We run a container terminal and are replacing tractor-hauled trailers between the quay and the yard with driverless container carriers. They will work day and night inside a fenced area, and we want the first ones in service soon.

1. Carry one ISO 20, 40 or 45 ft container, or two 20 ft containers, up to 65 t in all. Containers are 2,438 mm wide.
2. Lashers pull the twistlock cones out of the bottom corner fittings by hand while the container is on the vehicle. Leave at least 300 mm free below the fittings.
3. Our cranes set down up to 150 mm off to either side. The vehicle must centre the container, with its underside no more than 2.4 m above the ground.
4. At most 17 m long and 3.4 m wide. It must turn within a 12 m outer radius, drive equally well both ways, and move diagonally.
5. Reach 20 km/h fully laden on the level, and start and climb on a 3% ramp.
6. Our pavement takes 26 t under a wheel. All wheels must stay loaded where one side of an axle stands 100 mm higher than the other.
7. Stop from full speed within 15 m on the level without the container sliding. Detect obstacles ahead, stop on contact at either end, and have a stop button near every corner.
8. Navigate by the transponders already in our pavement, and line up with the legs of our transfer stands.
9. We have diesel on site and no chargers. Run 40 hours between refuels, and reuse braking energy.
10. Work outdoors in salt air and rain, up to 40 °C. Routine service must be possible from the ground in our own workshop.
11. We expect to take 40 a year. This is a middle-priced product: uptime counts for more than the lowest price, but it must not be a showpiece.

---

## What 65 t does to four wheels

I allow 28 t for the empty vehicle, so it weighs 93 t laden. On two axles that is 46.5 t each, or 23.3 t (228 kN) a wheel. An axle rated at 50 t can be bought complete.

The full 65 t occurs with two 20 ft containers. Their inner ends meet at mid-length and their outer ends stand about 6.0 m out. The axles are 9.0 m apart, so the bending moment at the middle is 32.5 t × 4.5 m − 16.25 t × 6.0 m = 49 t m, about 480 kN m.

## Keeping the corner fittings free

The cones decide the layout: nothing structural may stand under the container's corners.

| Choice | Taken | Rejected, and why |
|---|---|---|
| Frame | One central box girder between the tyres | Two side rails would run over the tyres and under the corners. Between 1,714 mm (1,600 tyre + 64 rocking + 50 gap) and 2,100 mm (2.4 m less 300 for cones) they get 386 mm of depth; the girder gets 580 there. |
| Steering | Both axles, 35° | One steered axle at 35° sweeps about 18.5 m outside. |
| Energy | 70 kW diesel generator and battery | Battery alone: 40 h at an assumed 35 kW is 1,400 kWh, about 15 t at this module's weight, and there are no chargers. Diesel alone must cover the 245 kW rated load and can't store braking energy. |

The girder is 1,300 mm wide over its webs, with 15 mm flanges and 12 mm webs. Its underside is at 1,075 mm, and rises to 1,550 mm over the axles. The weakest section at mid-length has a 600 mm wide manhole in the top plate: 480 kN m × 613 mm / 1.0 × 10¹⁰ mm⁴ = 29 MPa from the payload. Over an axle, a 45 ft container of 36 t gives more: 18 t × 2.3 m = 41 t m, or about 35 MPa on the 580 mm section. That is a tenth of S355's yield of 355 MPa and leaves room for hard set-downs. Fatigue of the welds and manhole edges has still to be worked out.

Fourteen wear-steel seats, 20 mm thick, carry the container at 2,150 mm. The deck lies at 1,740 mm. A single 20 ft container rides at one end, as half of a pair would. In the middle, the guides would shut its corners in.

The side guides stand on outriggers and leave 2,510 mm clear between their wear strips, 36 mm each side of a container. Their slopes of about 60° catch one that arrives some 185 mm off. Welded strips take the wear.

## Four wheels on uneven ground

A rigidly mounted axle would lift a wheel on a 100 mm step. Each axle therefore rocks ±3° on two 240 mm trunnions, which allows 2,450 × tan 3° = 128 mm across the track.

Two rubber springs an axle, 1,100 mm apart, hold the body upright. At full rock one gives 400 kN and the other almost nothing: 400 × 0.55 m = 220 kN m. I estimate that a laden body reaches its stops at 0.2 g sideways. On a 100 mm step the two axles share 2.3° of twist, for which I estimate a spring moment of 90 kN m. It moves 90 / 2.45 m = 37 kN, about 4 t, from one wheel to the other; an empty vehicle has 7 t on each, so none lifts.

The springs are squeezed from 290 to 260 mm and push with 120 kN each. They take 240 kN of an axle's load, so each bronze bush carries at most (456 − 240) / 2 = 108 kN at rest. Full braking adds 82 kN × 0.8 m / 0.72 m = 91 kN to one of them, and about 25 kN more at the front axle, which the load leans on. That makes about 19 MPa on 240 × 48 mm. Sixteen nuts on long studs draw the axle up against the springs, with 15 kN each.

## Drive, steering and brakes

| Function | Needed | Available |
|---|---|---|
| Pull, laden on 3% | 27 kN slope + 14 kN rolling (at 1.5%) = 41 kN | 2 × 760 N m × 25 / 0.8 m × 0.94 = 45 kN, which 110 kW a motor sustain up to about 17 km/h |
| Speed | 20 km/h | 1,830 rpm / 25 on tyres of 0.8 m radius = 22 km/h |
| Steering, laden and standing | About 50 kN m an axle, estimated | (126 + 86) kN × 0.28 m = 59 kN m straight ahead, 47 at full lock |
| Parking on 3% | 27 kN | 2 × 2 kN m × 25 / 0.8 m = 125 kN |

One 110 kW motor an axle hangs under the girder. The pinion lies on the rocking axis, so rocking doesn't bend the cardan shaft. Bevel gears and planetary hubs give 5:1 each.

A container resting on steel may slide at about 0.2 g. Load sensors on the axles therefore set the brake force, up to 163 kN laden: 163 / 93 = 1.75 m/s². Accumulators apply the brakes when power fails.

## Seeing and touching obstacles

A 30 m laser scanner and two ultrasonic heads look out at each end. Each bumper hangs on two pivots and swings back 90 mm from a push of about 670 N; a switch at each hanger then opens the stop loop. Four stop buttons sit near the corners. Antennas below read the transponders, and sensors in hoods beside the girder find the stands' legs.

A handrail left inward would stand 188 mm in a container's path. Each rail therefore carries a flag, which hangs 2 mm over a switch in the socket plate only when the rail is swung toward the vehicle's end. Until then the switch holds the stop loop open, and the vehicle reports by radio that it can't be loaded.

## Making forty a year

Forty a year doesn't repay press or casting tools, so the body is laser-cut, folded and welded. Girder plates are spliced from lengths under 6 m.

| Pieces | Material | Process |
|---|---|---|
| Girder, outriggers, guides | S355, 10–15 mm | Laser, brake, weld |
| Seats | Wear steel 450 HB, 20 mm | Laser, drill |
| Decks, doors, skirts, fairings | S235, 2–6 mm | Laser, brake |
| Axle pedestals | S355, 20–50 mm plate | Cut, weld, then machine bore and foot |
| Trunnion bushes | Phosphor bronze | Turn, mill, drill |
| Steering and bumper pins | 42CrMo4 | Turn, mill, harden, grind |
| Motor flanges; parking discs | C45 | Turn and broach; cut, bore and grind |
| Handrails | S355 tube, 38 × 5 | Bend |
| Handrail flags | S355, 12 mm | Laser, grind to the tube, weld |
| Tank, cabinets, racks | S235 | Laser, brake, weld |

Axles, motors, wheels, cylinders, generator, hydraulic pack and electronics are bought. The pedestals are machined after welding because weld distortion would put the two bores of an axle out of line.

## Energy, cables and hoses

Twelve 51.2 V, 160 Ah modules in series form a 614 V link and store 98 kWh. They cover peaks and take braking energy; a resistor takes up to 100 kW of excess for 20 s. The tank holds about 1,000 litres.

Power cables and hoses run in trays beside the tank, and signal trunks run inside the girder. Brake hoses loop over the kingpins, so steering doesn't pull on them. Cabinet lids have gaskets, and cables enter through glands.

## Assembly and service

1. Weld and paint the frame; leak-test the tank and slide it in.
2. Raise the complete axles and draw them home; hang the cardan shafts, then the motors.
3. Fit generator, hydraulics, cabinets and batteries, then cables and hoses.
4. Fit wheels, seats, bumpers, fairings and doors.
5. Fill, bleed, test the stop loop and calibrate the steering.

Side doors hinge at the top and stand on props, so the engine, hydraulics, batteries and cabinets are served from the ground. The axle bushes are greased from underneath.

The sensors in the girder's top lie 1,080 mm in from the side and 2.14 m up, out of arm's reach from the ground. A wet brush on a 2 m pole must therefore come with each vehicle, and clean those in the hoods too; it isn't in the model yet. Held 1.5 m up and 0.4 m off the side, the pole needs √(1.2² + 0.8²) = 1.44 m to its 350 mm head, which is bent down over the girder's edge.

## Check against the brief

| Need | Verdict |
|---|---|
| 1. Containers, 65 t | Container sizes met. 65 t not shown: 46.5 t on an axle rated at 50 rests on the estimated empty mass, which must be added up piece by piece. At 28 t, a pair may differ by about 10 t before an axle reaches 50 t |
| 2. 300 mm for cones | Height met: about 395 mm, as the fittings reach some 15 mm below the sills that rest on the seats. Two handrail posts hinder the lashers and must move |
| 3. 150 mm off; 2.4 m high | Met: about 185 mm; 2.15 m |
| 4. Size and turning | Length met: 15.27 m. Width met with the wheels straight, 3.03 m, but missed at full lock, where the tyres stand out to about 3.6 m. Does the buyer's limit hold for turned wheels too? Then each must move in by about 0.13 m, as the inner wheel turns to 39°, and the girder get narrower. Turning met: about 11 m radius; both axles also steer the same way. Both ends have the same axle, motor and obstacle sensors, so it drives alike both ways |
| 5. Speed, ramp | Met by calculation: 22 km/h; 82 kN at the motors' peak of 1,400 N m against 41, and 45 kN continuously |
| 6. 26 t a wheel; 100 mm | On level ground 23.3 t, or 25 t at the axle's limit: not shown until the empty mass is known. On the step all wheels stay loaded, but one carries about 27 t laden, and 29 t under an unequal pair: missed. Hydraulic cylinders in place of the rubber springs, linked along each side so that they resist leaning but not twist, must bring it within 26 t; how unequal a pair may then be has to be worked out |
| 7. Stopping | To be tested: about 13 m with reaction time, and whether the container stays put at 1.75 m/s², against about 1.96 at which it may slide; bumpers, buttons and the sensors at each end are fitted. Detecting obstacles ahead is missed in diagonal travel, for want of side scanners |
| 8. Transponders, stands | To be tested |
| 9. 40 h; braking energy | About 48 h at a steady 70 kW, estimated; to be tested |
| 10. Weather; service | Salt, rain and heat to be tested; service from the ground met once the brush for the sensors in the girder's top and hoods is added |
| 11. Price | Not costed: prices of bought units and welding hours at 40 a year are needed. Uptime to be tested |

The weak spots I accept, save where something must change:

- The empty mass is an estimate, and the axles have only 7% in hand. The tyre maker must confirm 23.3 t a wheel at full speed, and 25 t under an unequal pair; failing that, stronger tyres of the same size must be fitted, as larger ones would touch the girder at full lock.
- Standing at full lock, a laden axle may not steer, so the controller sets the vehicle rolling before it steers back. The tie rod's geometry is a compromise with diagonal travel, so tyres scrub in tight turns.
- The bumper's 90 mm is enough only from about 0.3 m/s: 26 mm of braking and 60 mm in an assumed delay of 0.2 s. Above that the scanners must do the work, and none watches the sides in diagonal travel. Side scanners must do that, from places still to be worked out clear of the turned tyres.
- Handrails must be swung clear by hand before loading. Their switches keep the vehicle from driving, but whether the cranes can wait for its report must be asked of the buyer, and then tested. At each end, one post stands in front of a 40 ft corner fitting; it must move along the deck, with its socket and switch, until the fitting is clear.
- The tank comes out only with an axle and its motor taken off.

Open points, not yet in the model that follows:

- Holding up release: side scanners, tyres, linked cylinders, two handrail posts, the brush, the empty mass, the girder's fatigue, the costs, and the buyer's answers on width and cranes.

design.py (build123d, millimetres) builds the pieces and their assembly, and ends with product, the parts list, where each made piece names the folder of its shop programs. Part 1 of 5:

FILE: design.py
"""Hybrid container terminal AGV for 65 t: a box girder on two rocking, steering drive axles.

Sizes and places are in the vehicle's own axes, x along it; STANCE sets it down with end A (-x) toward -y.
End A with the side at -y is end B with the side at +y after a half turn.
"""
import math

from build123d import *


# ---------------------------------------------------------------- main sizes
axle_x, axle_z, track = 4500, 800, 2450
half_width, body_end = 1500, 6960
deck_z, deck_t, ledge_z = 1740, 6, 1620
under_deck = deck_z - deck_t
steer_lock, rock_lock = 35, 3

# girder
top_z, flange_t, top_half = 2130, 15, 660
web_y, web_t, web_lip = 650, 12, 15
girder_end = 7090
web_top, web_end, inner_half = top_z - flange_t, girder_end - web_t, web_y - web_t
splice_x, deck_splice_x = 2400, 1500  # plates are butt-welded from lengths under 6 m
belly_z, saddle_z = 1075, 1550  # underside between and over the axles; a tyre at full lock and rock clears the web by 55
keel = [(splice_x, belly_z), (3000, belly_z), (3600, saddle_z), (5400, saddle_z), (6000, belly_z), (web_end, belly_z)]
deep_frames, shallow_frames = (610, 1620, 2960, 6040), (3640, 4140, axle_x, 4860, 5360)  # diaphragms
keelson_h = 400  # two lengthwise ribs over the pedestals' gussets take the 103 kN m of a laden 0.3 g stop at 75 MPa
drain_d, belly_drains = 25, [(x, y) for x in (-1400, 1400) for y in (-590, 590)]
manhole_xs, manhole = (3290, 6600), (450, 600)
manhole_bolts = [*((x, y) for x in (-250, 250) for y in (-250, 0, 250)), (0, -325), (0, 325)]
seal_t, seal_gap = 6, 4  # sponge strip under covers and lids, free and squeezed
seat_xs, seat_y, seat_size, seat_screws = (2200, 4600, 6300), 570, (1400, 150, 20), (-600, 0, 600)  # with a pair in the middle, they bear all end sills of ISO 668 containers
load_eye_xs, load_eye_y = (450, 5900, 6750), 420  # sensors that look up at the containers' ends
seat_hole, seat_sink = 13.5, 26.9  # for ISO 10642 M12
lug_xs, lug_z = (1400, 4560), 2040
hood_y, hood_z, hood_length, hood_t, hood_gap = 795, 1915, 870, 8, 25
hood_eyes, eye_z = (210, 570), 2035

# guides: 2,516 clear for the 2,438 of an ISO 668 container
plate_t, plate_r = 10, 25
outrigger_xs, outrigger_w, outrigger_blend = (1620, 3470, 5620), 160, 200
guide_x0, guide_x1, guide_z = 1500, 5750, 2505
guide_crown, guide_depth, guide_fall = 90, 242, 270
guide_windows = ((1700, 2520), (3550, 5540))
strip_xs, strip_w = (1610, 3570, 5640), 110
end_guide_x, end_guide_z, end_guide_half, end_guide_leg = 7275, 2485, 460, 142
end_notch_z, end_knee_z, end_foot_z, end_foot_in = 2105, 1950, 1845, 105
guard_size, guard_h, guard_y, guard_xs = 200, 190, -1250, (-4175, -3725)
guard_eye, guard_way = 110, -3820
rail_d, rail_wall, rail_r = 38, 5, 100  # 270 MPa under a pull of 1 kN at the top
rail_xs, rail_y, rail_h, rail_reach, rail_drop = (6020, 6620), 1440, 1103, 390, 315
socket_d, socket_wall, socket_h, rail_hole, socket_plate = 60.3, 11, 80, 8.4, (130, 88, 12)
rail_eye, rail_switch_h, flag_t = 50, 13, 12  # a switch in each socket plate sees the rail's flag only when the rail points to the vehicle's end
rail_turn = 156.7  # either way, until the flag meets the plunger's body
rail_swing, plunger_thread, plunger_stroke = 90, 16, 8  # a rail swivels; its plunger locks it inward for climbing, or fore and aft clear of containers
post_x, post_y, post_section, pad_z, pad_size = 6965, 557, (200, 150, 10), 210, (270, 230, 50)
breather_d, breather_z = 7, 100  # in tubes that are welded shut
rivet_hole = {6: 9, 8: 11, 10: 13}  # by the rivet nut's thread
web_hole_d, trunk_hole_d, trunk_up = 40, 140, 215  # cable ways

# sides
door_t, skirt_t, trim_t, seam = 2, 3, 4, 6
skirt_z, tuck_angle, tuck_length = 385, 15, 170
arch_half, arch_knee_z, arch_top_half, arch_chord, arch_rise = 1000, 1075, 600, 1040, 42
trim_bolt_zs, trim_bolt_in = (490, 850), 35
slope_bolt_up = 235
pocket_size, pocket_at, pocket_depth = (480, 570), (-72, 375), 60  # in the liners' slopes: a tyre at full lock and rock clears them by 50
row_end, skirt_x, corner_seam = 3375, 5625, 6410
door_w, slim_w, filler_w, wide_w, flap_panel_w = 750, 400, 225, 825, 575
row = (door_w, door_w, slim_w, door_w, filler_w, wide_w, wide_w, flap_panel_w, wide_w, wide_w)
row_xs = [row_end - sum(row[:i]) - w / 2 for i, w in enumerate(row)]
vent_slot, vent_pitch, vent_rise, vent_rows, vent_zs = (34, 10), 60, 14, 13, (510, 1392)
hinge_z, hinge_in, hinge_gap, hinge_length = 1614, 5, 7, 300  # the doors hang from their top edges
door_swing = 180 - 2 * math.degrees(math.atan(hinge_in / hinge_gap))
latch_down, latch_hole, latch_depth, latch_turn, corner_latch_z = 78, (130, 70), 22, 90, 480
window_z, window_size, window_r, window_frame = 980, (310, 280), 55, (425, 385)
window_lock_x, window_lock_hole = -188, 24.5
hatch_gap, jamb_lap, jamb_w, hatch_hinge_x = 3, 10, 25, window_frame[0] / 2 - (ledge_z - hinge_z)  # the glazed hatch swings sideways, and shuts on a jamb
lock_length, lock_barrel_d, lock_square, cam_reach, cam_t = 14, 14, 8, 38, 4
tag_eye_z = 1265
louvre_w, louvre_z, blade_count, blade_pitch, blade_rise = 624, 720, 16, 34, 35  # nested chevrons: no straight way leads from the tyre to the radiator
louvre_half = (blade_count - 1) * blade_pitch / 2
louvre_bolts = [(x, y) for x in (-345, 345) for y in (-260, 0, 260)]
flap_z0, flap_z1, flap_w, flap_lock_at = 1105, 1480, 365, (-120, 1350)
step_x, step_size, step_zs = 6250, (400, 170), (470, 770, 1070, 1370)
cleat_size, cleat_t, cleat_in = 50, 10, 31
skirt_cleat_x, filler_cleats, panel_rail_x, panel_rail_holes = 5750, (-60, 60), 6685, (-200, 200)
outrider_size, outrider_z, skirt_bolt_z = 60, 530, 700
outrider_x, outrider_y0, outrider_y1 = body_end - skirt_t - outrider_size / 2, post_y + post_section[1] / 2, half_width - 10
stay_d, stay_wall, stay_y, stay_angle = 26.9, 2.6, 1340, 25
stay_length = (under_deck - cleat_t - outrider_z - outrider_size / 2) / math.cos(math.radians(stay_angle))

# ends
corner_x, nose_top_x, nose_low_x, nose_z, cheek_angle, fairing_t = 6965, 7385, 7485, 900, 30, 4
nose_lean = math.atan((nose_low_x - nose_top_x) / (under_deck - nose_z))
recess_half, recess_z, recess_x, scanner_z = 180, 1180, 7360, 985
scanner_bolts = [(x, y) for x in (-85, 85) for y in (-50, 50)]
lamp_s0, lamp_z, lamp_h, lamp_s, lamp_depth, lamp_bolts = 425, 1328, 165, 645, 60, (-150, 150)
lamp_web = 25  # metal between the lamp opening and the fold
stop_at, sonar_at = (262, 1370), (415, 1075)
bumper_x, bumper_z, bumper_half, wing_length, bumper_section = 7630, 640, 600, 1015, (50, 300, 4)
bumper_mid = bumper_half - bumper_section[0] / 2 * math.tan(math.radians(cheek_angle / 2))
bumper_screw_x, wing_screw_x, bumper_screw_zs = 520, 800, (0, -120)
arm_y, pivot_x, pivot_z, bumper_swing = 440, 7320, 1570, 5.5  # a bumper hangs on two pivots and swings 90 back against springs
hanger_w, hanger_t, hanger_foot = 70, 20, 270
pivot_back, lug_r, lug_hole, lug_ts = girder_end - pivot_x, 45, 40.5, (25, 20)  # one fork locates the bumper; in the other its eye floats 6 each way
gate_down, gate_t, gate_half, gate_slot, gate_bolt_y, gate_bar = 495, 20, 55, 28, 35, (40, 10)
button_flats, button_h, switch_down, switch_gap = 19, 15, 40, 2  # a hanger rests on a button, so its switch's head stands 13 proud in free air
spring_down, spring_seat, spring_spigot = 400, (78, 8), (54, 20)
spring_length = -pivot_back - hanger_w / 2 - 2 * spring_seat[1]
nose_beam, nose_beam_length, nose_bolts, nose_cleat_x, nose_cleat_y = (60, 80, 5), 265, (70, 190), body_end + 15, 1350
antenna_x, antenna_z, antenna_y = 6400, 470, 300

# axles
wheel_out = 300
kingpin_y = track / 2 - wheel_out
tyre_r, tyre_lugs, rim_r, bead_half = axle_z, 28, 317.5, 165  # 18.00-25 tyre on a 13.00-25 rim
stud_count, stud_circle, pilot_d, wheel_face, disc_t = 24, 350, 290, 455, 18
gear_module, sun_teeth, planet_teeth, ring_teeth, bevel_ratio = 4, 16, 24, 64, 5
hub_ratio, planet_orbit, gear_s0, gear_s1 = 1 + ring_teeth / sun_teeth, gear_module * (sun_teeth + planet_teeth) / 2, 368, 428
beam_half, trunnion_d, thrust_x, thrust_gap = 120, 239.6, 330, 0.25
trunnion_bush = (240, 260.09, 296, 48, 7)  # bore, outside, flange, length, flange thickness
pedestal_t, pedestal_bore, foot_t, foot_size, gusset_y, gusset_t = 50, 260, 25, (300, 820), 220, 20
dowel_d, dowel_r, eye_drop = 6, 139, 185
spot_d, spot_depth = 300, 2  # bore, spot face, foot and pad are machined after welding
pedestal_x = thrust_x + trunnion_bush[4] - spot_depth + pedestal_t / 2
grease_z, grease_groove = pedestal_t / 2 - spot_depth, (6, 4)  # a groove takes the grease all round the bore; holes lead it on to pockets in the thrust face
feed_count, feed_d, feed_r, grease_pocket = 12, 4, 124.5, (6, 1.5, 132)  # a pocket's width, depth and outer centre
feed_angles, feed_end = [(k + 0.5) * 360 / feed_count for k in range(feed_count)], grease_z + grease_groove[0]
shoulder_d, v_ring_w = 280, 8
pedestal_h = saddle_z - axle_z - 2 * foot_t
gusset_depth, foot_dowel_d, foot_dowels = pedestal_h - 200, 20, [(105, -285), (105, 285)]
fixture_holes = [(s * x, y) for s in (-1, 1) for x, y in ((170, -20), (290, 520))]
foot_bolts = [(x, y) for x in (-105, 105) for y in (-350, -130, 130, 350)]
foot_stud_length, foot_stud_in = 110, 24  # the nuts go fully on while the rubber springs are slack, and draw the axle up its last 30 with 15 kN each; they let it down likewise
load_sensor_y, load_sensor_holes, load_sensor_t = 450, (-40, 40), 6
pole_teeth, pole_wheel_s, pole_wheel_t, pickup_r, pickup_gap = 80, 146, 8, 205, 1.5
park_bolts = [(-110, 250), (110, 250)]
rubber_y, rubber_h, stool_section, stool_plate_t = 550, 260, (160, 160, 8), 20  # seated over the whole rock; a laden body meets the stops at 0.2 g, twice that of its fastest curve
stool_h = saddle_z - axle_z - beam_half - rubber_h - 2 * stool_plate_t
stool_pad_half = 100
bump_y, bump_section, bump_cap, buffer_d, buffer_t = 330, (80, 80, 8), 130, 125, 15
BUFFER = Rot(rock_lock, 0, 0) * Pos(0, bump_y, beam_half + buffer_t)  # it lies flat on the axle when that has rocked fully
BUMP_FOOT = Pos((BUFFER * Pos(0, 0, stool_plate_t)).position)
bump_h = saddle_z - axle_z - BUMP_FOOT.position.Z
link_z, clevis_h, eye_w, eye_d = -260, 80, 28, 40  # GE 40 spherical plain bearings
ram_arm, tie_arm, ram_foot_y = (-280, -60), (420, -50), 60
ram_length, tie_length, rod_end_reach = kingpin_y + ram_arm[1] - ram_foot_y, 2 * (kingpin_y + tie_arm[1]), 110
tie_d, tie_wall = 60.3, 8
pin_d, pin_head_d, pin_flats, pin_head_t, pin_thread, pin_tail = 39.95, 58, 50, 12, 20, 30  # a socket turns the head while a spanner holds the nut
cardan_d, cardan_circle, cardan_flange_t, cardan_pilot, cardan_spigot, cardan_thread = 180, 155.5, 14, 110, (109.95, 2.5), 14  # ISO 7646 flange 180, eight holes
pinion_face, park_disc_d, park_disc_t, motor_flange_x = 490, 420, 19, 1400  # the disc is bored, and ground on both faces
motor_shaft_d, key_w, key_top = 65, 18, 36.9  # DIN 6885 key 18 x 11
motor_hub_d, motor_hub_length, motor_flange_t, set_screw_x = 110, 100, 20, 65
motor_x, motor_length = 1510, 760
motor_bolts = [(x, y) for x in (150, 600) for y in (-245, 245)]
valve_x, valve_bolts = 5200, [(x, y) for x in (-70, 70) for y in (-180, 180)]
shut_off_d, shut_off_z = 44, -118

# bays and belly
floor_z, floor_t, floor_y, bulkhead_t = skirt_z + 1, 10, 1464, 6
bay_end = row_end + 10
bulkhead_xs = (bay_end - bulkhead_t / 2, row_xs[4], row_xs[7] + flap_panel_w / 2, row_xs[7] - flap_panel_w / 2, bulkhead_t / 2 - bay_end)
bearer_xs, bearer_section, bearer_half, bearer_top = (610, 2000, 3330), (100, 100, 6), 1380, floor_z - floor_t
floor_hanger, floor_hanger_x = (50, 10, 775), 2015
floor_web_length = 800  # a web each side holds the floor's 6.5 t fore and aft: 11 MPa at 0.6 g
prop_d, prop_r, prop_legs, prop_lean, prop_off, prop_clip_ys, prop_hole = 12, 12, (45, 1390, 45), 60, 14, (300, 1100), (hinge_z - 700, 15)  # buckles at 1,090 N; door and a 20 m/s gust give 560
keeper_hole, keeper_in, prop_seat_d = 3.2, 8, 14
sill_seat_xs, sill_seat_down, corner_seat_xs = range(-1540, 1541, 280), 22, (-130, 600)
sill_size, sill_t, sill_length = 40, 4, bay_end - 2
tank_size, tank_t, strap_y = (2400, 820, 540), 4, 445  # 1,000 litres and room for them to expand
tank_end_t, baffle_xs, tank_drain_x, hatch_d = 6, range(-915, 916, 305), -1060, 150  # baffles welded all round keep the floor to 42 MPa in use and 87 in a 0.3 bar test
filler_d, filler_wall, filler_r, filler_y, filler_z, filler_rise, filler_run = 60.3, 3.2, 130, -280, 840, 20, 1160
filler_reach = -row_xs[7] - tank_size[0] / 2
filler_hose_d, filler_stub, filler_start, filler_lap, filler_stays, stay_hole = 60, 70, 185, 45, (520, 1000), 70
drip_w, drip_h, drip_z = 220, 50, 1040  # six litres under each filler
tray_y, tray_w, tray_length = 560, 160, 2900
cabinet_w, cabinet_d, cabinet_h, cabinet_t, cabinet_y, base_t = 1200, 550, 1150, 3, 760, 6
drive_xs, control_x, slots = (-2700, -1340), 2700, (-380, 0, 380)
drive_z, drive_bolts = 780, [(x, y) for x in (-120, 120) for y in (-285, 285)]
control_zs, control_bolts = (520, 900), [(-135, 0), (135, 0)]
gland_z, gland_d, outer_gland_x = 170, 63, 530
gland_xs = [-outer_gland_x, *(x + dx for x in slots for dx in (-60, 60)), outer_gland_x]
lip_w, lip_bolt_in, lid_fold = 55, 30, 18
lid_bolts = [(s * (cabinet_w / 2 - lip_bolt_in), z) for s in (-1, 1) for z in (-455, 0, 455)] + [(x, s * (cabinet_h / 2 - lip_bolt_in)) for s in (-1, 1) for x in slots]
nipple_x, nipple_out, motor_nipple = 40, 100, (380, 235)
cooler_x, cooler_z, cooler_rails, cooler_ports = -6200, 1330, (-170, 170), (120, 180)
cooler_feet = [(x, y) for x in panel_rail_holes for y in cooler_rails]
nozzle_xs, nozzle_z = (1900, 2800), 1580
panel_at, panel_hole = (-row_xs[9] - control_x, window_z - floor_z - base_t - cabinet_h / 2), (250, 190)
bezel_bolts = [(x, y) for x in (-139, 139) for y in (-70, 70)]
rack_x, rack_w, rack_y, rack_d, rack_h, shelf_zs, shelf_t = -270, 1400, 1070, 660, 1000, (90, 410, 730), 4
module_size, module_xs, module_bolts = (620, 640, 220), (-340, 340), (-250, 250)
pole_x, pole_z, pole_d, pole_out, service_at = 250, 175, 44, 42, (-280, 690)  # a module's plus is at +x and its minus at -x
interlock_sockets = [(57, -35, z) for z in (20, 62)]
genset_x, resistor_x, power_pack_x, bay_y, mount_h = 2290, 900, -2560, 1070, 50
cabinet_feet = [(x, y) for x in (-630, 630) for y in (-60, -490)]
rack_feet = [(x, y) for x in (-745, 745) for y in (-260, 260)]
genset_feet = [(x, y) for x in (-850, 0, 850) for y in (-330, 330)]
exhaust_d, exhaust_at = 76, (-400, -310, 330)
resistor_feet = [(x, y) for x in (-150, 150) for y in (-290, 290)]
power_pack_feet = [(x, y) for x in (-680, 680) for y in (-300, 300)]
pump_at, pump_bolts, accumulator_spots, manifold_h = (-60, 130, 220), [(x, y) for x in (-105, 105) for y in (-105, 105)], [(270, -170), (510, -170)], 70
oil_cooler_at, oil_cooler_feet, oil_cooler_ports, oil_cooler_nipple = (40, -195, 260), [(-72, 0), (72, 0)], (60, 260), -80  # on the return manifold
accumulator_r, clamp_zs, clamp_back, clamp_screw_y, clamp_slit, clamp_lug = 110, (300, 800), 134, 130, 2, 14
starter_x, starter_size, starter_feet = -1880, (250, 540, 520), [(x, y) for x in (-70, 70) for y in (-300, 300)]  # beside the control cabinet, behind its door
bottle_y, bottle_z, bottle_out, bottle_rails = -1200, 1250, 100, (-120, 120)  # the extinguisher hangs on the bulkhead above it
bottle_feet = [(x, y) for x in panel_rail_holes for y in bottle_rails]
panel_foot_in, panel_foot_x = 88, 55
io_z, io_bolts, mid_io_x, gyro_x, trunk_hole = 1450, [(0, -115), (0, 115)], 90, -110, (1900, -250)
gyro_shelf_h, stop_box_at = 80, (220, -220)
cabinet_stud, rack_stud_x, stud_y, stud_d, stud_h, unit_stud_xs = (630, -275), 745, 690, 10, 28, (1330, 960, -1800)  # earthing
aerial_at = (-1100, -900)

# ---------------------------------------------------------------- piece list
S355, S235 = "structural steel S355", "mild steel S235"
YELLOW, ORANGE, GREY, DARK, BLACK = "#f0b800 paint", "#dc4418 paint", "#c4c6c4 paint", "#34363a paint", "#141416 paint"
PIECES = {}


def title(make):
    return make.__name__[5:].replace("_", " ").capitalize()


def made(material, finish=YELLOW, **more):
    def enter(make):
        PIECES[title(make)] = {"folder": make.__name__[5:], "material": material, "finish": finish, **more}
        return make
    return enter


def bought(name, finish=None, kg=None, **more):
    def enter(make):
        PIECES[title(make)] = {"bought": name, **({"finish": finish} if finish else {}), **({"grams": round(kg * 1000)} if kg else {}), **more}
        return make
    return enter


def thread(d, pitch, start, end, male=False):
    return {"male": male, "d": d, "pitch": pitch, "from": list(start), "to": list(end)}


# ---------------------------------------------------------------- sketches and features that many pieces share
CUT = Mode.SUBTRACT
ON = (Align.CENTER, Align.CENTER, Align.MIN)


def polar(r, degrees):
    return r * math.cos(math.radians(degrees)), r * math.sin(math.radians(degrees))


def outline(*corners):
    """A polygon; a third number rounds that corner."""
    face = Face(Wire.make_polygon([c[:2] for c in corners]))
    for x, y, *r in corners:
        if r:
            face = face.fillet_2d(r[0], [face.vertices().sort_by_distance((x, y, 0))[0]])
    return face if face.normal_at().Z > 0 else -face


def span(x0, x1, y0, y1, *r):
    return outline((x0, y0, *r), (x1, y0, *r), (x1, y1, *r), (x0, y1, *r))


def symmetric(*half):
    """Corners at +x, followed by their mirror images."""
    return [*half, *((-x, *rest) for x, *rest in reversed(half))]


def strip(points, t, r):
    """The section of a bent sheet that lies to the left of the points, with inside radius r."""
    points = [Vector(p) for p in points]
    lefts = [Vector(a.Y - b.Y, b.X - a.X).normalized() for a, b in zip(points, points[1:])]
    near, far = [], []
    for p, m, n in zip(points, lefts[:1] + lefts, lefts + lefts[-1:]):
        q, turn = p + (m + n) * (t / (1 + m.dot(n))), m.cross(n).Z
        radii = [] if abs(turn) < 1e-9 else [r + t, r] if turn > 0 else [r, r + t]
        near.append((p.X, p.Y, *radii[:1]))
        far.append((q.X, q.Y, *radii[1:]))
    return outline(*near, *reversed(far))


def flange(a, b, t, leg, angle=90):
    """A flange folded up, with inside radius t, from the edge a-b of a sheet that lies on XY to the left of that edge."""
    a, b = Vector(a), Vector(b)
    way, setback, (out, up) = (b - a).normalized(), 2 * t * math.tan(math.radians(angle / 2)), polar(leg, angle)
    section = strip([(-1, 0), (setback, 0), (setback + out, up)], t, t)
    return Solid.extrude(Plane(b, x_dir=(way.Y, -way.X, 0), z_dir=-way) * section, a - b)


def hollow(w, h, wall):
    """A cold-formed hollow section, EN 10219."""
    return Face(span(-w / 2, w / 2, -h / 2, h / 2, 2 * wall).outer_wire(), [span(wall - w / 2, w / 2 - wall, wall - h / 2, h / 2 - wall, wall).outer_wire()])


def lathe(*corners):
    """A half section (radius, z), to revolve about Z."""
    return Plane.XZ * outline(*corners)


def block(x0, x1, y0, y1, z0, z1, *r):
    return Solid.extrude(Pos(0, 0, z0) * span(x0, x1, y0, y1, *r), (0, 0, z1 - z0))


def rod(d, a, b):
    way = Vector(b) - Vector(a)
    return Solid.make_cylinder(d / 2, way.length, Plane(a, z_dir=way))


def hexagon(flats, z0, z1, x=0, y=0):
    return Solid.extrude(Pos(x, y, z0) * outline(*(polar(flats / math.sqrt(3), a) for a in range(0, 360, 60))), (0, 0, z1 - z0))


def gear(teeth, addendum, dedendum, play, phase=0):
    """A 20 degree involute gear; phase in pitches."""
    r, pressure = gear_module * teeth / 2, math.radians(20)
    base, tip, root = r * math.cos(pressure), r + addendum * gear_module, r - dedendum * gear_module
    foot = max(base, root)

    def at(tooth, side, radius):
        roll = math.acos(base / max(radius, base))
        half = math.pi / 2 / teeth - play / r + math.tan(pressure) - pressure - math.tan(roll) + roll
        return polar(radius, (tooth + phase) * 360 / teeth + side * math.degrees(half))

    edges = []
    for k in range(teeth):
        for side in (-1, 1):
            edges.append(Edge.make_three_point_arc(*(at(k, side, radius) for radius in (foot, r, tip))))
            if root < foot:
                edges.append(Edge.make_line(at(k, side, root), at(k, side, foot)))
        edges += [Edge.make_line(at(k, -1, tip), at(k, 1, tip)), Edge.make_line(at(k, 1, root), at(k + 1, -1, root))]
    face = Face(Wire.combine(edges)[0])
    return face if face.normal_at().Z > 0 else -face


def other_hand(part, about=Plane.YZ):
    with BuildPart() as p:
        add(part)
        mirror(about=about, mode=Mode.REPLACE)
    return p.part


def box_tube(section, length):
    with BuildPart() as p:
        extrude(hollow(*section), amount=length)
    return p.part


def ring(bore, outside, length):
    with BuildPart() as p:
        with BuildSketch():
            Circle(outside / 2)
            Circle(bore / 2, mode=CUT)
        extrude(amount=length)
    return p.part


def bush_profile(bore, outside, collar, length, lip):
    """A flanged bush, with lead-ins; the flange lies below z = 0."""
    b, o = bore / 2, outside / 2
    return [(b + 1, -lip), (collar / 2, -lip), (collar / 2, 0), (o, 0), (o, length - 2), (o - 0.6, length), (b + 1, length), (b, length - 1), (b, 1 - lip)]


# ---------------------------------------------------------------- girder
seat_holes = [(x + dx, y) for x in (-seat_xs[0], 0, *seat_xs) for dx in seat_screws for y in (-seat_y, seat_y)]


@made(S355)
def make_middle_top():
    hood_end = hood_gap + hood_length
    edge = [(splice_x, top_half), (hood_end, top_half), (hood_end, hood_y, 30), (hood_gap, hood_y, 30), (hood_gap, top_half)]
    with BuildPart() as p:
        with BuildSketch():
            add(outline(*symmetric(*edge), *((-x, -y, *r) for x, y, *r in symmetric(*edge))))
            RectangleRounded(*manhole, 120, mode=CUT)
            with Locations(*manhole_bolts):
                Circle(4, mode=CUT)
            with Locations(*[(x, y) for x, y in seat_holes if abs(x) < splice_x]):
                Circle(6, mode=CUT)
            with Locations(*[(s * load_eye_xs[0], s * load_eye_y) for s in (-1, 1)]):
                Circle(12, mode=CUT)
        extrude(amount=flange_t)
    return p.part


@made(S355)
def make_end_top():
    length = girder_end - splice_x
    edge = [(0, top_half), (length - hood_length, top_half), (length - hood_length, hood_y, 30), (length, hood_y, 30)]
    with BuildPart() as p:
        with BuildSketch():
            add(outline(*edge, *((x, -y, *r) for x, y, *r in reversed(edge))))
            with Locations(*[(x - splice_x, 0) for x in manhole_xs]):
                RectangleRounded(*manhole, 120, mode=CUT)
                with Locations(*manhole_bolts):
                    Circle(4, mode=CUT)
            with Locations(*[(x - splice_x, y) for x, y in seat_holes if x > splice_x]):
                Circle(6, mode=CUT)
            with Locations(*[(x - splice_x, load_eye_y) for x in load_eye_xs[1:]]):
                Circle(12, mode=CUT)
        extrude(amount=flange_t)
    return p.part


@made(S355)
def make_middle_bottom():
    with BuildPart() as p:
        with BuildSketch():
            Rectangle(2 * splice_x, 2 * inner_half)
            with Locations(trunk_hole):
                Circle(trunk_hole_d / 2, mode=CUT)
            with Locations(*belly_drains):
                Circle(drain_d / 2, mode=CUT)
        extrude(amount=flange_t)
    return p.part


@made(S355)
def make_end_bottom():
    with BuildPart() as p:
        with BuildSketch(Plane.XZ):
            add(strip([(x - splice_x, z - belly_z) for x, z in keel], flange_t, 3 * flange_t))
        extrude(amount=inner_half, both=True)
        with Locations((valve_x - splice_x, 0, saddle_z - belly_z)), Locations(*valve_bolts):
            Hole(5)
        with Locations((post_x - splice_x, 0)):
            Hole(drain_d / 2)
    return p.part


@made(S355)
def make_middle_web():
    with BuildPart() as p:
        with BuildSketch(Plane.XZ):
            add(span(-splice_x, splice_x, belly_z - web_lip - web_top, 0))
            with Locations(*[(s * (hood_gap + hood_eyes[0]), eye_z - web_top) for s in (-1, 1)], *[(s * aerial_at[0], ledge_z - web_top) for s in (-1, 1)]):
                Circle(web_hole_d / 2, mode=CUT)
        extrude(amount=web_t / 2, both=True)
    return p.part


@made(S355)
def make_end_web():
    with BuildPart() as p:
        with BuildSketch(Plane.XZ):
            add(outline(*[(x - splice_x, z - web_lip - web_top, *[150] * (splice_x < x < web_end)) for x, z in keel], (web_end - splice_x, 0), (0, 0)))
            with Locations((girder_end - hood_eyes[0] - splice_x, eye_z - web_top), (-guard_way - splice_x, deck_z + 40 - web_top)):
                Circle(web_hole_d / 2, mode=CUT)
        extrude(amount=web_t / 2, both=True)
    return p.part


@made(S355)
def make_girder_end():
    with BuildPart() as p:
        with BuildSketch(Plane.YZ):
            add(span(-web_y, web_y, belly_z - web_lip - web_top, 0))
            with Locations((0, io_z - web_top)):
                with Locations((0, 0), stop_box_at), Locations(*io_bolts):
                    Circle(3, mode=CUT)
                with Locations((0, trunk_up)):
                    Circle(trunk_hole_d / 2, mode=CUT)
        extrude(amount=web_t)
    return p.part


def diaphragm(underside, opening):
    with BuildPart() as p:
        with BuildSketch(Plane.YZ) as s:
            add(span(-inner_half, inner_half, underside + flange_t - web_top, 0))
            chamfer(s.vertices(), 30)
            add(opening, mode=CUT)
        extrude(amount=plate_t / 2, both=True)
    return p.part


@made(S355)
def make_deep_diaphragm():
    return diaphragm(belly_z, span(-380, 380, -510, -130, 120))


@made(S355)
def make_shallow_diaphragm():
    return diaphragm(saddle_z, span(-190, 190, -430, -110, 100))


def keelson(length):
    with BuildPart() as p:
        with BuildSketch(Plane.XZ) as s:
            add(span(-length / 2, length / 2, 0, keelson_h))
            chamfer(s.vertices().group_by(Axis.Y)[0], 20)
            with Locations((0, keelson_h / 2)):
                Circle(90, mode=CUT)
        extrude(amount=flange_t / 2, both=True)
    return p.part


@made(S355)
def make_long_keelson():
    return keelson(shallow_frames[1] - shallow_frames[0] - plate_t)


@made(S355)
def make_short_keelson():
    return keelson(shallow_frames[2] - shallow_frames[1] - plate_t)


@made(S235)
def make_gyro_shelf():
    with BuildPart() as p:
        with BuildSketch(Plane.YZ):
            add(strip(symmetric((170, -gyro_shelf_h), (170, 0)), hood_t, 1.5 * hood_t))
        extrude(amount=200, both=True)
        with Locations((mid_io_x, 0), (gyro_x, 0)), Locations(*io_bolts):
            Hole(3)
    return p.part


@made(S235)
def make_manhole_cover():
    with BuildPart() as p:
        with BuildSketch():
            RectangleRounded(manhole[0] + 100, manhole[1] + 100, 60)
            with Locations(*manhole_bolts):
                Circle(4.5, mode=CUT)
        extrude(amount=trim_t)
    return p.part


SPONGE = "self-adhesive closed-cell EPDM foam strip 40 x 6, punched for the bolts"


def cover_seal(x, y, r, holes):
    """A ring of strip round an opening of half sizes x and y, under a cover that lies on z = 0."""
    with BuildPart() as p:
        with BuildSketch():
            add(span(-x - 42, x + 42, -y - 42, y + 42, r + 40))
            add(span(-x - 2, x + 2, -y - 2, y + 2, r), mode=CUT)
            with Locations(*holes):
                Circle(5, mode=CUT)
        extrude(amount=-seal_t)
    return p.part


@bought(SPONGE, "black rubber", 0.08, material="foam")
def make_manhole_gasket():
    return cover_seal(manhole[0] / 2, manhole[1] / 2, 20, manhole_bolts)


@made("wear steel 450 HB")
def make_container_seat():
    with BuildPart() as p:
        with BuildSketch():
            RectangleRounded(*seat_size[:2], 15)
        extrude(amount=seat_size[2])
        with Locations(*[(x, 0, seat_size[2]) for x in seat_screws]):
            CounterSinkHole(seat_hole / 2, seat_sink / 2, counter_sink_angle=90)
    return p.part


@made(S355)
def make_lashing_lug():
    with BuildPart() as p:
        with BuildSketch(Plane.YZ):
            add(outline((0, -42), (90, -42, 40), (90, 42, 40), (0, 42)))
            with Locations((48, 0)):
                Circle(11, mode=CUT)
        extrude(amount=flange_t / 2, both=True)
    return p.part


@made(S235)
def make_left_hood():
    reach, drop, foot = hood_y - web_y, web_top - hood_z, web_top - deck_z - 5
    with BuildPart() as p:
        with BuildSketch():
            add(strip([(hood_length, 0), (hood_length, reach), (0, reach), (0, 0)], hood_t, 22))
        extrude(amount=-foot)
        with BuildSketch(Plane.YZ):
            add(outline((15, -foot), (reach - 45, -drop, 20), (reach + 1, -drop), (reach + 1, -foot)))
        extrude(amount=hood_length, mode=CUT)
        with BuildSketch(Plane.XZ), Locations(*[(x, eye_z - web_top) for x in hood_eyes]):
            Circle(12)
        extrude(amount=-reach, mode=CUT)
    return p.part


@made(S235)
def make_right_hood():
    return other_hand(make_left_hood())


# ---------------------------------------------------------------- deck, outriggers and guides
def deck(x0, x1, arch=None):
    reach = half_width - web_y
    with BuildPart() as p:
        with BuildSketch(Plane.YZ.offset(x0)):
            add(strip([(reach, ledge_z - deck_z), (reach, 0), (0, 0)], deck_t, 1.5 * deck_t))
        extrude(amount=x1 - x0)
        if arch:
            radius = (arch_chord ** 2 / 4 + arch_rise ** 2) / (2 * arch_rise)
            with BuildSketch(Plane.XZ), Locations((arch, ledge_z - deck_z + arch_rise - radius)):
                Circle(radius)
            extrude(amount=-reach, mode=CUT)
    return p.part


@made(S235)
def make_middle_deck():
    with BuildPart() as p:
        add(deck(-deck_splice_x, deck_splice_x))
        with Locations((-aerial_at[0], -aerial_at[1] - web_y)):
            Hole(12)
    return p.part


@made(S235)
def make_left_deck():
    with BuildPart() as p:
        add(deck(0, body_end - deck_splice_x, axle_x - deck_splice_x))
        with Locations(*[(x - rail_eye - deck_splice_x, rail_y - web_y) for x in rail_xs]):
            Hole(7)  # for the handrails' switches
    return p.part


@made(S235)
def make_right_deck():
    return deck(deck_splice_x - body_end, 0, deck_splice_x - axle_x)


@made(S235)
def make_deck_end_bar():
    with BuildPart() as p:
        with BuildSketch():
            add(span(-65, 35, 0, nose_cleat_y + 50 - web_y))
            with Locations((nose_cleat_x - body_end, nose_cleat_y - web_y)):
                Circle(4, mode=CUT)
        extrude(amount=cleat_t / 2, both=True)
    return p.part


@made(S355)
def make_deck_bracket():
    reach = half_width - web_y - 8
    with BuildPart() as p:
        with BuildSketch(Plane.YZ):
            add(outline((0, 0), (0, -450), (reach - 130, -200, 80), (reach - 130, 420 - under_deck), (reach, 420 - under_deck), (reach, -20), (reach - 20, 0)))
            with Locations((half_width - web_y - cleat_in, skirt_bolt_z - under_deck)):
                Circle(4, mode=CUT)
        extrude(amount=hood_t / 2, both=True)
    return p.part


@made(S355)
def make_deck_rib():
    reach = half_width - web_y - 20
    with BuildPart() as p:
        with BuildSketch(Plane.YZ):
            add(outline((0, 0), (0, -300), (reach, -80), (reach, 0)))
        extrude(amount=hood_t / 2, both=True)
    return p.part


@made(S355)
def make_outrigger_cheek():
    reach, height = half_width - plate_t - web_y, web_top - deck_z
    with BuildPart() as p:
        with BuildSketch(Plane.YZ):
            add(span(0, reach, 0, height))
            add(span(145, 420, 115, 275, 45), mode=CUT)
            with Locations((0, 0), (0, height)):
                Circle(30, mode=CUT)
        extrude(amount=web_t / 2, both=True)
    return p.part


@made(S355)
def make_outrigger_cap():
    half, toe = outrigger_w / 2 + 10, flange_t
    with BuildPart() as p:
        with BuildSketch():
            add(outline(*symmetric((half + outrigger_blend + toe, 0), (half + outrigger_blend + toe, toe), (half, toe, outrigger_blend), (half, half_width - guide_depth - top_half))))
        extrude(amount=flange_t)
    return p.part


# A guide's sections are drawn from the top of its outer face.
guide_slope = [(-plate_t, 0), (-guide_crown, 0), (-guide_depth, -guide_fall)]
guide_shoulder = [guide_slope[0], *((*c, plate_r + plate_t) for c in guide_slope[1:])]
slope_angle = math.atan(guide_fall / (guide_depth - guide_crown))
guide_lining = [(-plate_t, -plate_t), (-guide_crown + plate_t * math.tan(slope_angle / 2), -plate_t, plate_r + 2),
                (plate_t - guide_depth, -guide_fall - plate_t * math.tan(math.pi / 4 - slope_angle / 2), plate_r + 2)]


@made(S355, ORANGE)
def make_guide_wall():
    with BuildPart() as p:
        with BuildSketch(Plane.XZ):
            add(span(0, guide_x1 - guide_x0, 0, guide_z - deck_z))
            for x0, x1 in guide_windows:
                add(span(x0 - guide_x0, x1 - guide_x0, 0, web_top - deck_z), mode=CUT)
        extrude(amount=plate_t / 2, both=True)
    return p.part


@made(S355)
def make_guide_slope():
    with BuildPart() as p:
        with BuildSketch(Plane.YZ):
            add(strip([*guide_slope, (-guide_depth, web_top - guide_z), (-plate_t, web_top - guide_z)], plate_t, plate_r))
        extrude(amount=(guide_x1 - guide_x0) / 2 - plate_t, both=True)
    return p.part


@made(S355, ORANGE)
def make_guide_end():
    with BuildPart() as p:
        with BuildSketch(Plane.YZ):
            add(outline(*guide_shoulder, (-guide_depth, deck_z - guide_z), (-plate_t, deck_z - guide_z)))
        extrude(amount=plate_t / 2, both=True)
    return p.part


@made(S355)
def make_guide_rib():
    soffit = web_top + plate_t - guide_z
    with BuildPart() as p:
        with BuildSketch(Plane.YZ):
            add(outline(*guide_lining, (plate_t - guide_depth, soffit, 2 * plate_r), (-plate_t, soffit)))
        extrude(amount=plate_t / 2, both=True)
    return p.part


@made(S355)
def make_guide_jamb():
    with BuildPart() as p:
        with BuildSketch(Plane.YZ):
            add(span(-guide_depth, -plate_t, 0, web_top - deck_z))
        extrude(amount=plate_t / 2, both=True)
    return p.part


@made(S355)
def make_wear_strip():
    crown, knee = Vector(guide_slope[1]), Vector(guide_slope[2])
    with BuildPart() as p:
        with BuildSketch(Plane.YZ):
            add(strip([knee + (crown - knee).normalized() * 12, crown, (-15, 0)], plate_t, plate_r + plate_t))
        extrude(amount=strip_w / 2, both=True)
    return p.part


end_back, end_deck, end_foot = girder_end - end_guide_x, top_z - end_guide_z, end_foot_z - end_guide_z
end_chin = [(0, 0), (0, end_knee_z - end_guide_z), (-end_foot_in, end_foot), (end_back, end_foot)]


@made(S355, ORANGE)
def make_end_guide_face():
    with BuildPart() as p:
        with BuildSketch(Plane.YZ):
            add(strip(end_chin[::-1], plate_t, 2 * plate_r))
        extrude(amount=end_guide_half - plate_t, both=True)
        add(block(end_guide_leg - end_guide_half, end_guide_half - end_guide_leg, end_back, 0, end_foot, end_notch_z - end_guide_z), mode=CUT)
    return p.part


@made(S355, ORANGE)
def make_end_guide_cheek():
    with BuildPart() as p:
        with BuildSketch(Plane.YZ):
            add(outline(end_chin[0], *guide_shoulder[1:], (-guide_depth, end_deck), (end_back, end_deck), end_chin[3], *((*c, 2 * plate_r + plate_t) for c in end_chin[2:0:-1])))
        extrude(amount=plate_t / 2, both=True)
    return p.part


@made(S355)
def make_end_guide_rib():
    inset = plate_t * math.tan(math.pi / 8)
    with BuildPart() as p:
        with BuildSketch(Plane.YZ):
            add(outline(*guide_lining, (plate_t - guide_depth, end_deck), (end_back, end_deck), (end_back, end_foot + plate_t),
                        (-end_foot_in - inset, end_foot + plate_t, 2 * plate_r + 2), (-plate_t, end_chin[1][1] + inset, 2 * plate_r + 2)))
        extrude(amount=plate_t / 2, both=True)
    return p.part


@made(S355)
def make_end_guide_slope():
    with BuildPart() as p:
        with BuildSketch(Plane.YZ):
            add(strip([*guide_slope, (-guide_depth, end_deck)], plate_t, plate_r))
        extrude(amount=end_guide_half - plate_t, both=True)
    return p.part


@made(S355)
def make_end_guide_soffit():
    with BuildPart() as p:
        with BuildSketch():
            add(span(end_guide_leg - end_guide_half, end_guide_half - end_guide_leg, end_back, -plate_t, 15))
        extrude(amount=plate_t)
    return p.part


@made(S235)
def make_sensor_guard():
    with BuildPart() as p:
        with BuildSketch(Plane.YZ):
            add(strip([(0, 0), (guard_h, 0), (guard_h, guard_size - trim_t)], trim_t, trim_t))
        extrude(amount=guard_size / 2 - trim_t, both=True)
        with Locations((0, guard_eye)):
            Hole(12)
    return p.part


@made(S235)
def make_guard_side():
    with BuildPart() as p:
        with BuildSketch(Plane.YZ):
            add(outline((0, 0), (guard_h, 0, 2 * trim_t), (guard_h, guard_size - trim_t), (0, guard_size - trim_t)))
        extrude(amount=trim_t / 2, both=True)
    return p.part


@made(S235)
def make_guard_face():
    with BuildPart() as p:
        with BuildSketch():
            add(span(-guard_size / 2, guard_size / 2, 0, guard_h))
            with Locations((-55, guard_h), (55, guard_h)):
                RectangleRounded(34, 84, 8)
                with Locations((0, 26)):
                    Circle(4.5, mode=CUT)
            with Locations((0, guard_eye)):
                Circle(36, mode=CUT)
        extrude(amount=trim_t)
    return p.part


@made(S355)
def make_handrail():
    with BuildPart() as p:
        with BuildLine(Plane.YZ):
            FilletPolyline((0, 0), (0, rail_h), (-rail_reach, rail_h), (-rail_reach, rail_h - rail_drop), radius=rail_r)
        with BuildSketch():
            Circle(rail_d / 2)
            Circle(rail_d / 2 - rail_wall, mode=CUT)
        sweep()
        add([rod(rail_hole, (*polar(-rail_d, a), socket_h / 2), (*polar(rail_d, a), socket_h / 2)) for a in (0, 90)], mode=CUT)
    return p.part


@made(S355, threads=[thread(plunger_thread, 1.5, (0, -socket_d / 2, socket_h / 2), (0, socket_wall - socket_d / 2, socket_h / 2))])
def make_handrail_socket():
    with BuildPart() as p:
        add(ring(socket_d - 2 * socket_wall, socket_d, socket_h))
        add(rod(plunger_thread, (0, 0, socket_h / 2), (0, -socket_d, socket_h / 2)), mode=CUT)
    return p.part


@made(S355)
def make_rail_flag():
    """Reaches over the socket and down to the switch."""
    near, far, low, toe = rail_eye - 8, rail_eye + 8, socket_h + 10, rail_switch_h + switch_gap
    with BuildPart() as p:
        with BuildSketch(Plane.YZ):
            add(outline((15, low), (near, low), (near, toe), (far, toe), (far, low + 30, 10), (15, low + 30)))
        extrude(amount=flag_t / 2, both=True)
        Cylinder(rail_d / 2, 4 * socket_h, mode=CUT)
    return p.part


@bought("non-flush inductive safety switch M12 x 1, 4 mm, 60 long, two outputs, 24 V 0.5 W, with lock nut", "nickel", 0.05, threads=[thread(12, 1, (0, 0, 0), (0, 0, -40), male=True)])
def make_rail_switch():
    with BuildPart() as p:
        add([rod(12, (0, 0, rail_switch_h - 60), (0, 0, rail_switch_h)), hexagon(17, 0, 4)])
    return p.part


PLUNGER = "stainless spring-loaded index plunger M16 x 1.5, 8 mm pin, with knob"


@bought(PLUNGER, "stainless steel", 0.05, threads=[thread(plunger_thread, 1.5, (0, 0, 0), (0, 0, -10), male=True)])
def make_plunger_body():
    with BuildPart() as p:
        add([rod(plunger_thread, (0, 0, -10), (0, 0, 0)), hexagon(19, 0, 20)])
        add(rod(12, (0, 0, 2), (0, 0, 6 + plunger_stroke)), mode=CUT)
        Hole(4.03)
    return p.part


@bought(PLUNGER, "black plastic", 0.04, material="stainless steel 304")
def make_plunger_pin():
    tip = (rail_d - socket_d) / 2 - rail_wall - 1
    with BuildPart() as p:
        revolve(lathe((0, tip), (3.5, tip), (4, tip + 0.5), (4, 2), (5.9, 2), (5.9, 6), (4, 6), (4, 21), (8, 21), (8, 32), (15, 35), (15, 42, 4), (0, 42)), Axis.Z)
    return p.part


@made(S355, threads=[thread(12, 1, (-rail_eye, 0, 0), (-rail_eye, 0, -socket_plate[2]))])
def make_socket_plate():
    with BuildPart() as p:
        with BuildSketch():
            RectangleRounded(*socket_plate[:2], 20)
            Circle(7, mode=CUT)
            add(span(0, socket_plate[0], -5, 5), mode=CUT)  # a channel that drains the socket onto the deck
            with Locations((-rail_eye, 0)):
                Circle(6, mode=CUT)
        extrude(amount=-socket_plate[2])
    return p.part


post_length = belly_z - pad_z - pad_size[2]


@made(S355)
def make_jacking_post():
    with BuildPart() as p:
        extrude(hollow(*post_section), amount=post_length)
        add(rod(breather_d, (0, 0, breather_z), (-post_section[0], 0, breather_z)), mode=CUT)
    return p.part


@made(S355)
def make_jacking_pad():
    with BuildPart() as p:
        with BuildSketch():
            RectangleRounded(*pad_size[:2], 6)
        extrude(amount=pad_size[2])
    return p.part


@made(S355)
def make_post_gusset():
    with BuildPart() as p:
        with BuildSketch(Plane.XZ):
            add(outline((-20, 0), (0, -20), (0, -480), (-30, -480), (-330, -30), (-330, 0)))
        extrude(amount=web_t / 2, both=True)
    return p.part


outrider_section = (outrider_size, outrider_size, 5)


@made(S235)
def make_skirt_bearer():
    length = outrider_y1 - outrider_y0
    with BuildPart() as p:
        extrude(hollow(*outrider_section), amount=length)
        with Locations(Plane.YZ), Locations((0, half_width - cleat_in - outrider_y0)):
            Hole(rivet_hole[8] / 2)
    return p.part


@made(S235)
def make_skirt_stay():
    with BuildPart() as p:
        with Locations((0, 0, -stay_d)):
            add(ring(stay_d - 2 * stay_wall, stay_d, stay_length + 2 * stay_d))
        split(bisect_by=Plane.XY.rotated((0, stay_angle, 0)), keep=Keep.TOP)
        split(bisect_by=Plane((0, 0, stay_length)).rotated((0, stay_angle, 0)), keep=Keep.BOTTOM)
    return p.part


# ---------------------------------------------------------------- bays and wheel arches
unit_studs = [*((-x - cabinet_stud[0], cabinet_y - cabinet_stud[1]) for x in (*drive_xs, control_x)), (rack_x + rack_stud_x, rack_y)]
floor_stud_xs = [*(x for x, _ in unit_studs), *unit_stud_xs]
floor_holes = [
    *[(-x - dx, cabinet_y - dy) for x in (*drive_xs, control_x) for dx, dy in cabinet_feet],
    *[(x + dx, bay_y + dy) for x, feet in ((rack_x, rack_feet), (genset_x, genset_feet), (resistor_x, resistor_feet), (power_pack_x, power_pack_feet),
                                           (starter_x, starter_feet)) for dx, dy in feet]]
panel_foot_xs = [row_xs[i] + panel_foot_x for i in (4, 7)]


def bay_floor(x0, x1):
    """Both sides take the same floors, tapped for the equipment and earth studs of either."""
    with BuildPart() as p:
        with BuildSketch():
            add(span(x0, x1, 0, floor_y - web_y))
            with Locations(*[(x, y - web_y) for x, y in floor_holes if x0 < x < x1]):
                Circle(5, mode=CUT)
            with Locations(*[(x, stud_y - web_y) for x in floor_stud_xs if x0 < x < x1]):
                Circle(stud_d / 2, mode=CUT)
            with Locations(*[(x, y - web_y) for x, y in unit_studs if x0 < x < x1]):
                Circle(7, mode=CUT)
            with Locations(*[(x, half_width - panel_foot_in - web_y) for x in panel_foot_xs if x0 < x < x1]):
                Circle(4.5, mode=CUT)
        extrude(amount=floor_t)
    return p.part


@made(S235)
def make_short_floor():
    return bay_floor(row_xs[4], bay_end)


@made(S235)
def make_long_floor():
    return bay_floor(-bay_end, row_xs[4])


@made(S235)
def make_bulkhead():
    with BuildPart() as p:
        with BuildSketch(Plane.YZ):
            add(span(0, floor_y - web_y, 0, under_deck - floor_z))
            with Locations((floor_y - web_y, ledge_z - floor_z)):
                Circle(25, mode=CUT)
        extrude(amount=bulkhead_t / 2, both=True)
    return p.part


@made(S235)
def make_radiator_bulkhead():
    with BuildPart() as p:
        add(make_bulkhead())
        with BuildSketch(Plane.YZ), Locations((bay_y - web_y, 660)):
            RectangleRounded(620, 780, 50)
        extrude(amount=bulkhead_t, both=True, mode=CUT)
    return p.part


@made(S235)
def make_floor_bearer():
    with BuildPart() as p:
        extrude(Plane.XZ * hollow(*bearer_section), amount=bearer_half, both=True)
        with BuildSketch(), Locations((0, -strap_y), (0, strap_y)):
            Circle(rivet_hole[10] / 2)
        extrude(amount=bearer_section[1], mode=CUT)
        add([rod(6, (0, y, 0), (bearer_section[0], y, 0)) for y in prop_clip_ys], mode=CUT)
    return p.part


@made(S235)
def make_floor_hanger():
    with BuildPart() as p:
        Box(*floor_hanger, align=ON)
    return p.part


@made(S235)
def make_floor_web():
    with BuildPart() as p:
        with BuildSketch(Plane.XZ):
            add(outline(*symmetric((floor_web_length / 2, 0), (floor_web_length / 2, floor_hanger[2], 60))))
        extrude(amount=bulkhead_t / 2, both=True)
    return p.part


PROP_FOOT = Rot(0, 0, prop_lean)
KEEPERS = [PROP_FOOT * Pos(0, keeper_in - prop_legs[0]), Pos(0, prop_legs[1], prop_legs[2] - keeper_in) * Rot(-90, 0, 0)]

@made(S235, "zinc steel")
def make_door_prop():
    """Holds a raised door: the foot goes through the sill and the hook through the door's flange, each kept by an R-clip."""
    foot, shank, hook = prop_legs
    with BuildPart() as p:
        with BuildLine():
            FilletPolyline(polar(foot, prop_lean - 90), (0, 0), (0, shank - prop_r), radius=prop_r)
            TangentArc((0, shank - prop_r, 0), (0, shank, prop_r), tangent=(0, 1, 0))
            Line((0, shank, prop_r), (0, shank, hook))
        with BuildSketch(Plane(PROP_FOOT * Pos(0, -foot) * Rot(90, 0, 0))):
            Circle(prop_d / 2)
        sweep()
        with Locations(*KEEPERS):
            Cylinder(keeper_hole / 2, 2 * prop_d, mode=CUT)
    return p.part


@bought("R-clip 3 mm, DIN 11024", "zinc steel", material="spring steel")
def make_prop_keeper():
    bow = prop_d / 2 + 1.5
    with BuildPart() as p:
        with BuildLine(Plane.XZ):
            Line((0, -12), (0, 25))
            JernArc((0, 25), (0, 1), bow / 2, -180)
            Line((bow, 25), (bow, -12))
        with BuildSketch(Plane.XY.offset(-12)):
            Circle(1.5)
        sweep()
    return p.part


@bought("stainless spring clip for 12 mm, with M6 stud", "stainless steel", threads=[thread(6, 1, (0, 0, 0), (0, 0, -7), male=True)])
def make_prop_clip():
    r = prop_d / 2
    with BuildPart() as p:
        add([block(-r - 1, r + 1, -8, 8, 0, prop_off + r), rod(6, (0, 0, -7), (0, 0, 0))])
        add([rod(prop_d, (0, -8, prop_off), (0, 8, prop_off)), block(-r, r, -8, 8, prop_off, prop_off + r)], mode=CUT)
    return p.part


@made(S235)
def make_sill():
    with BuildPart() as p:
        with BuildSketch(Plane.YZ):
            add(outline((0, 0), (sill_size, 0), (sill_size, sill_t), (sill_t, sill_t), (sill_t, sill_size), (0, sill_size)))
        extrude(amount=sill_length / 2, both=True)
        with Locations(Plane.XZ), Locations(*[(x, sill_seat_down) for x in sill_seat_xs]):
            Hole(prop_seat_d / 2)
    return p.part


corner_sill = (outrider_x - outrider_size / 2 - skirt_x, 10, outrider_size)


@made(S235)
def make_corner_sill():
    with BuildPart() as p:
        Box(*corner_sill)
        with Locations(Plane.XZ), Locations(*[(x, 0) for x in corner_seat_xs]):
            Hole(prop_seat_d / 2)
    return p.part


@made(S235)
def make_panel_cleat():
    with BuildPart() as p:
        with BuildSketch():
            Rectangle(cleat_size, cleat_size)
            Circle(4, mode=CUT)
        extrude(amount=cleat_t)
    return p.part


@made(S235)
def make_panel_rail():
    with BuildPart() as p:
        with BuildSketch():
            Rectangle(2 * panel_rail_holes[1] + cleat_size, cleat_size)
            with Locations(*[(x, 0) for x in panel_rail_holes]):
                Circle(4, mode=CUT)
        extrude(amount=cleat_t)
    return p.part


arch_slope = (arch_half - arch_top_half) / (ledge_z - arch_knee_z)
liner_half = (half_width - deck_t - web_y) / 2
SLOPE = Plane((0, 0, 0), x_dir=(0, 1, 0), z_dir=(1, 0, arch_slope)).location
slope_bolt_at = (liner_half + deck_t - trim_t - cleat_size / 2, slope_bolt_up)


@made(S235)
def make_arch_liner():
    rise = under_deck - trim_t - arch_knee_z
    with BuildPart() as p:
        with BuildSketch(Plane.XZ):
            add(strip([(-arch_slope * rise - 45, rise), (-arch_slope * rise, rise), (0, 0), (0, skirt_z - arch_knee_z)], trim_t, 2 * trim_t))
        extrude(amount=liner_half, both=True)
        with Locations(*[(-arch_slope * (rise - 20), s * liner_half, rise - 20) for s in (-1, 1)]):
            Box(200, 24, 100, rotation=(0, -math.degrees(math.atan(arch_slope)), 0), align=ON, mode=CUT)  # clears the deck's bend
        with Locations(Plane.YZ), Locations(*[(liner_half + deck_t - trim_bolt_in, z - arch_knee_z) for z in trim_bolt_zs]):
            Hole(4.5)
        with BuildSketch(Plane(SLOPE)):
            with Locations(pocket_at):
                RectangleRounded(*pocket_size, 20)
            with Locations(slope_bolt_at):
                Circle(4.5)
        extrude(amount=trim_t, mode=CUT)
    return p.part


@made(S235)
def make_mirrored_liner():
    return other_hand(make_arch_liner(), Plane.XZ)


def rim_flanges(x, y, t, leg):
    """The four folded edges of a pan whose flat has the half sizes x and y."""
    return [flange(a, b, t, leg) for a, b in (((1 - x, -y), (x - 1, -y)), ((x, 1 - y), (x, y - 1)), ((x - 1, y), (1 - x, y)), ((-x, y - 1), (-x, 1 - y)))]


@made(S235)
def make_liner_pocket():
    x, y = (size / 2 - trim_t for size in pocket_size)
    with BuildPart() as p:
        extrude(span(-x, x, -y, y), amount=trim_t)
        add(rim_flanges(x, y, trim_t, pocket_depth))
    return p.part


LOUVRE = Plane((0, 0, louvre_z - arch_knee_z), x_dir=(0, -1, 0), z_dir=(-1, 0, 0)).location


def louvre_outline(grow, r):
    return span(-louvre_w / 2 - grow, louvre_w / 2 + grow, -louvre_half - grow, louvre_half + blade_rise + grow, r)


@made(S235)
def make_vented_liner():  # lets the radiator's air out through a louvre, which unbolts for washing the core
    with BuildPart() as p:
        add(make_mirrored_liner())
        with BuildSketch(Plane(LOUVRE)):
            add(louvre_outline(12, 6))
            with Locations(*louvre_bolts):
                Circle(rivet_hole[8] / 2)
        extrude(amount=-trim_t, mode=CUT)
    return p.part


@made(S235)
def make_louvre_frame():
    with BuildPart() as p:
        with BuildSketch():
            add(louvre_outline(50, 15))
            Rectangle(louvre_w - 20, 2 * louvre_half, mode=CUT)
            with Locations(*louvre_bolts):
                Circle(4.5, mode=CUT)
        extrude(amount=trim_t)
    return p.part


@made(S235)
def make_louvre_cheek():
    with BuildPart() as p:
        with BuildSketch(Plane.YZ):
            add(span(-louvre_half - 8, louvre_half + blade_rise + 8, -2 * blade_rise - 6, 0))
        extrude(amount=trim_t / 2, both=True)
    return p.part


@made(S235)
def make_louvre_blade():
    with BuildPart() as p:
        with BuildSketch(Plane.YZ):
            add(strip([(0, blade_rise), (blade_rise, 0), (0, -blade_rise)], door_t, door_t))
        extrude(amount=louvre_w / 2, both=True)
    return p.part


@made("galvanised steel DX51D", "zinc steel")
def make_cable_tray():
    with BuildPart() as p:
        with BuildSketch(Plane.YZ):
            add(strip([(-tray_w / 2, 50), (-tray_w / 2, 0), (tray_w / 2, 0), (tray_w / 2, 50)], skirt_t, skirt_t))
        extrude(amount=tray_length / 2, both=True)
        with GridLocations(400, 0, 7, 1):
            Hole(15)
    return p.part


# ---------------------------------------------------------------- side panels: x along the side, y up from the ground, z inward
door_top = hinge_z - hinge_gap
TUCK = Pos(0, skirt_z) * Rot(-tuck_angle, 0, 0)
LATCH = TUCK * Pos(0, -latch_down)


def vent(columns, *heights):
    """The outlines of the staggered slots of a vent at each height."""
    with BuildSketch(mode=Mode.PRIVATE) as slot:
        SlotOverall(*vent_slot)
    return [Pos((i - (columns - 1 - k % 2) / 2) * vent_pitch, z + (k - (vent_rows - 1) / 2) * vent_rise) * slot.wire()
            for z in heights for k in range(vent_rows) for i in range(columns - k % 2)]


def tuck_edge(t):
    return skirt_z + 2 * t * math.tan(math.radians(tuck_angle / 2))


def side_panel(width, slots, cleats=(), opening=None):
    """A door or fixed panel of the cabinet row, with folded edges and its foot tucked in."""
    flat, low = (width - seam) / 2 - 2 * door_t, tuck_edge(door_t)
    top = ledge_z - 2 * door_t if cleats else door_top
    with BuildPart() as p:
        extrude(Face(span(-flat, flat, low, top).outer_wire(), slots), amount=door_t)
        add([flange((-flat, low), (flat, low), door_t, tuck_length, tuck_angle), flange((flat, low + 10), (flat, top - 10), door_t, 25), flange((-flat, top - 10), (-flat, low + 10), door_t, 25)])
        if not cleats:
            with BuildSketch(Plane(LATCH)):
                RectangleRounded(*latch_hole, 12)
            extrude(amount=2 * door_t, both=True, mode=CUT)
            add(rod(prop_d + 1, (-width, *prop_hole), (width, *prop_hole)), mode=CUT)
        else:
            add(flange((flat - 1, top), (1 - flat, top), door_t, cleat_size))
            add([rod(9, (x, top, cleat_in), (x, ledge_z, cleat_in)) for x in cleats], mode=CUT)
        if opening:
            extrude(opening, amount=door_t, mode=CUT)
    return p.part


def window(grow):
    w, h = window_size[0] / 2 + grow, window_size[1] / 2 + grow
    return span(-w, w, -h, h, window_r + grow)


def hatch_outline(grow):
    w, h = window_frame[0] / 2 + grow, window_frame[1] / 2 + grow
    return span(-w, w, -h, h, 8)


@made(S235)
def make_door():
    return side_panel(door_w, vent(7, *vent_zs))


@made(S235)
def make_slim_door():
    return side_panel(slim_w, vent(2, *vent_zs))


@made(S235)
def make_wide_door():
    return side_panel(wide_w, vent(8, *vent_zs))


@made(S235)
def make_window_door():
    return side_panel(wide_w, vent(8, *vent_zs), opening=Pos(0, window_z) * hatch_outline(0))


@made(S235)
def make_filler_panel():
    return side_panel(filler_w, vent(2, *vent_zs), filler_cleats)


@made(S235)
def make_flap_panel():
    return side_panel(flap_panel_w, vent(6, vent_zs[0]), panel_rail_holes, opening=span(-flap_w / 2, flap_w / 2, flap_z0, flap_z1, 8))


flap_hinge_z = flap_z1 - (ledge_z - hinge_z)


@made(S235)
def make_flap():
    with BuildPart() as p:
        with BuildSketch():
            add(span(3 - flap_w / 2, flap_w / 2 - 3, flap_z0 + 4 - flap_hinge_z, -hinge_gap, 6))
            with Locations((flap_lock_at[0], flap_lock_at[1] - flap_hinge_z)):
                RectangleRounded(26, 84, 3, mode=CUT)
        extrude(amount=door_t)
    return p.part
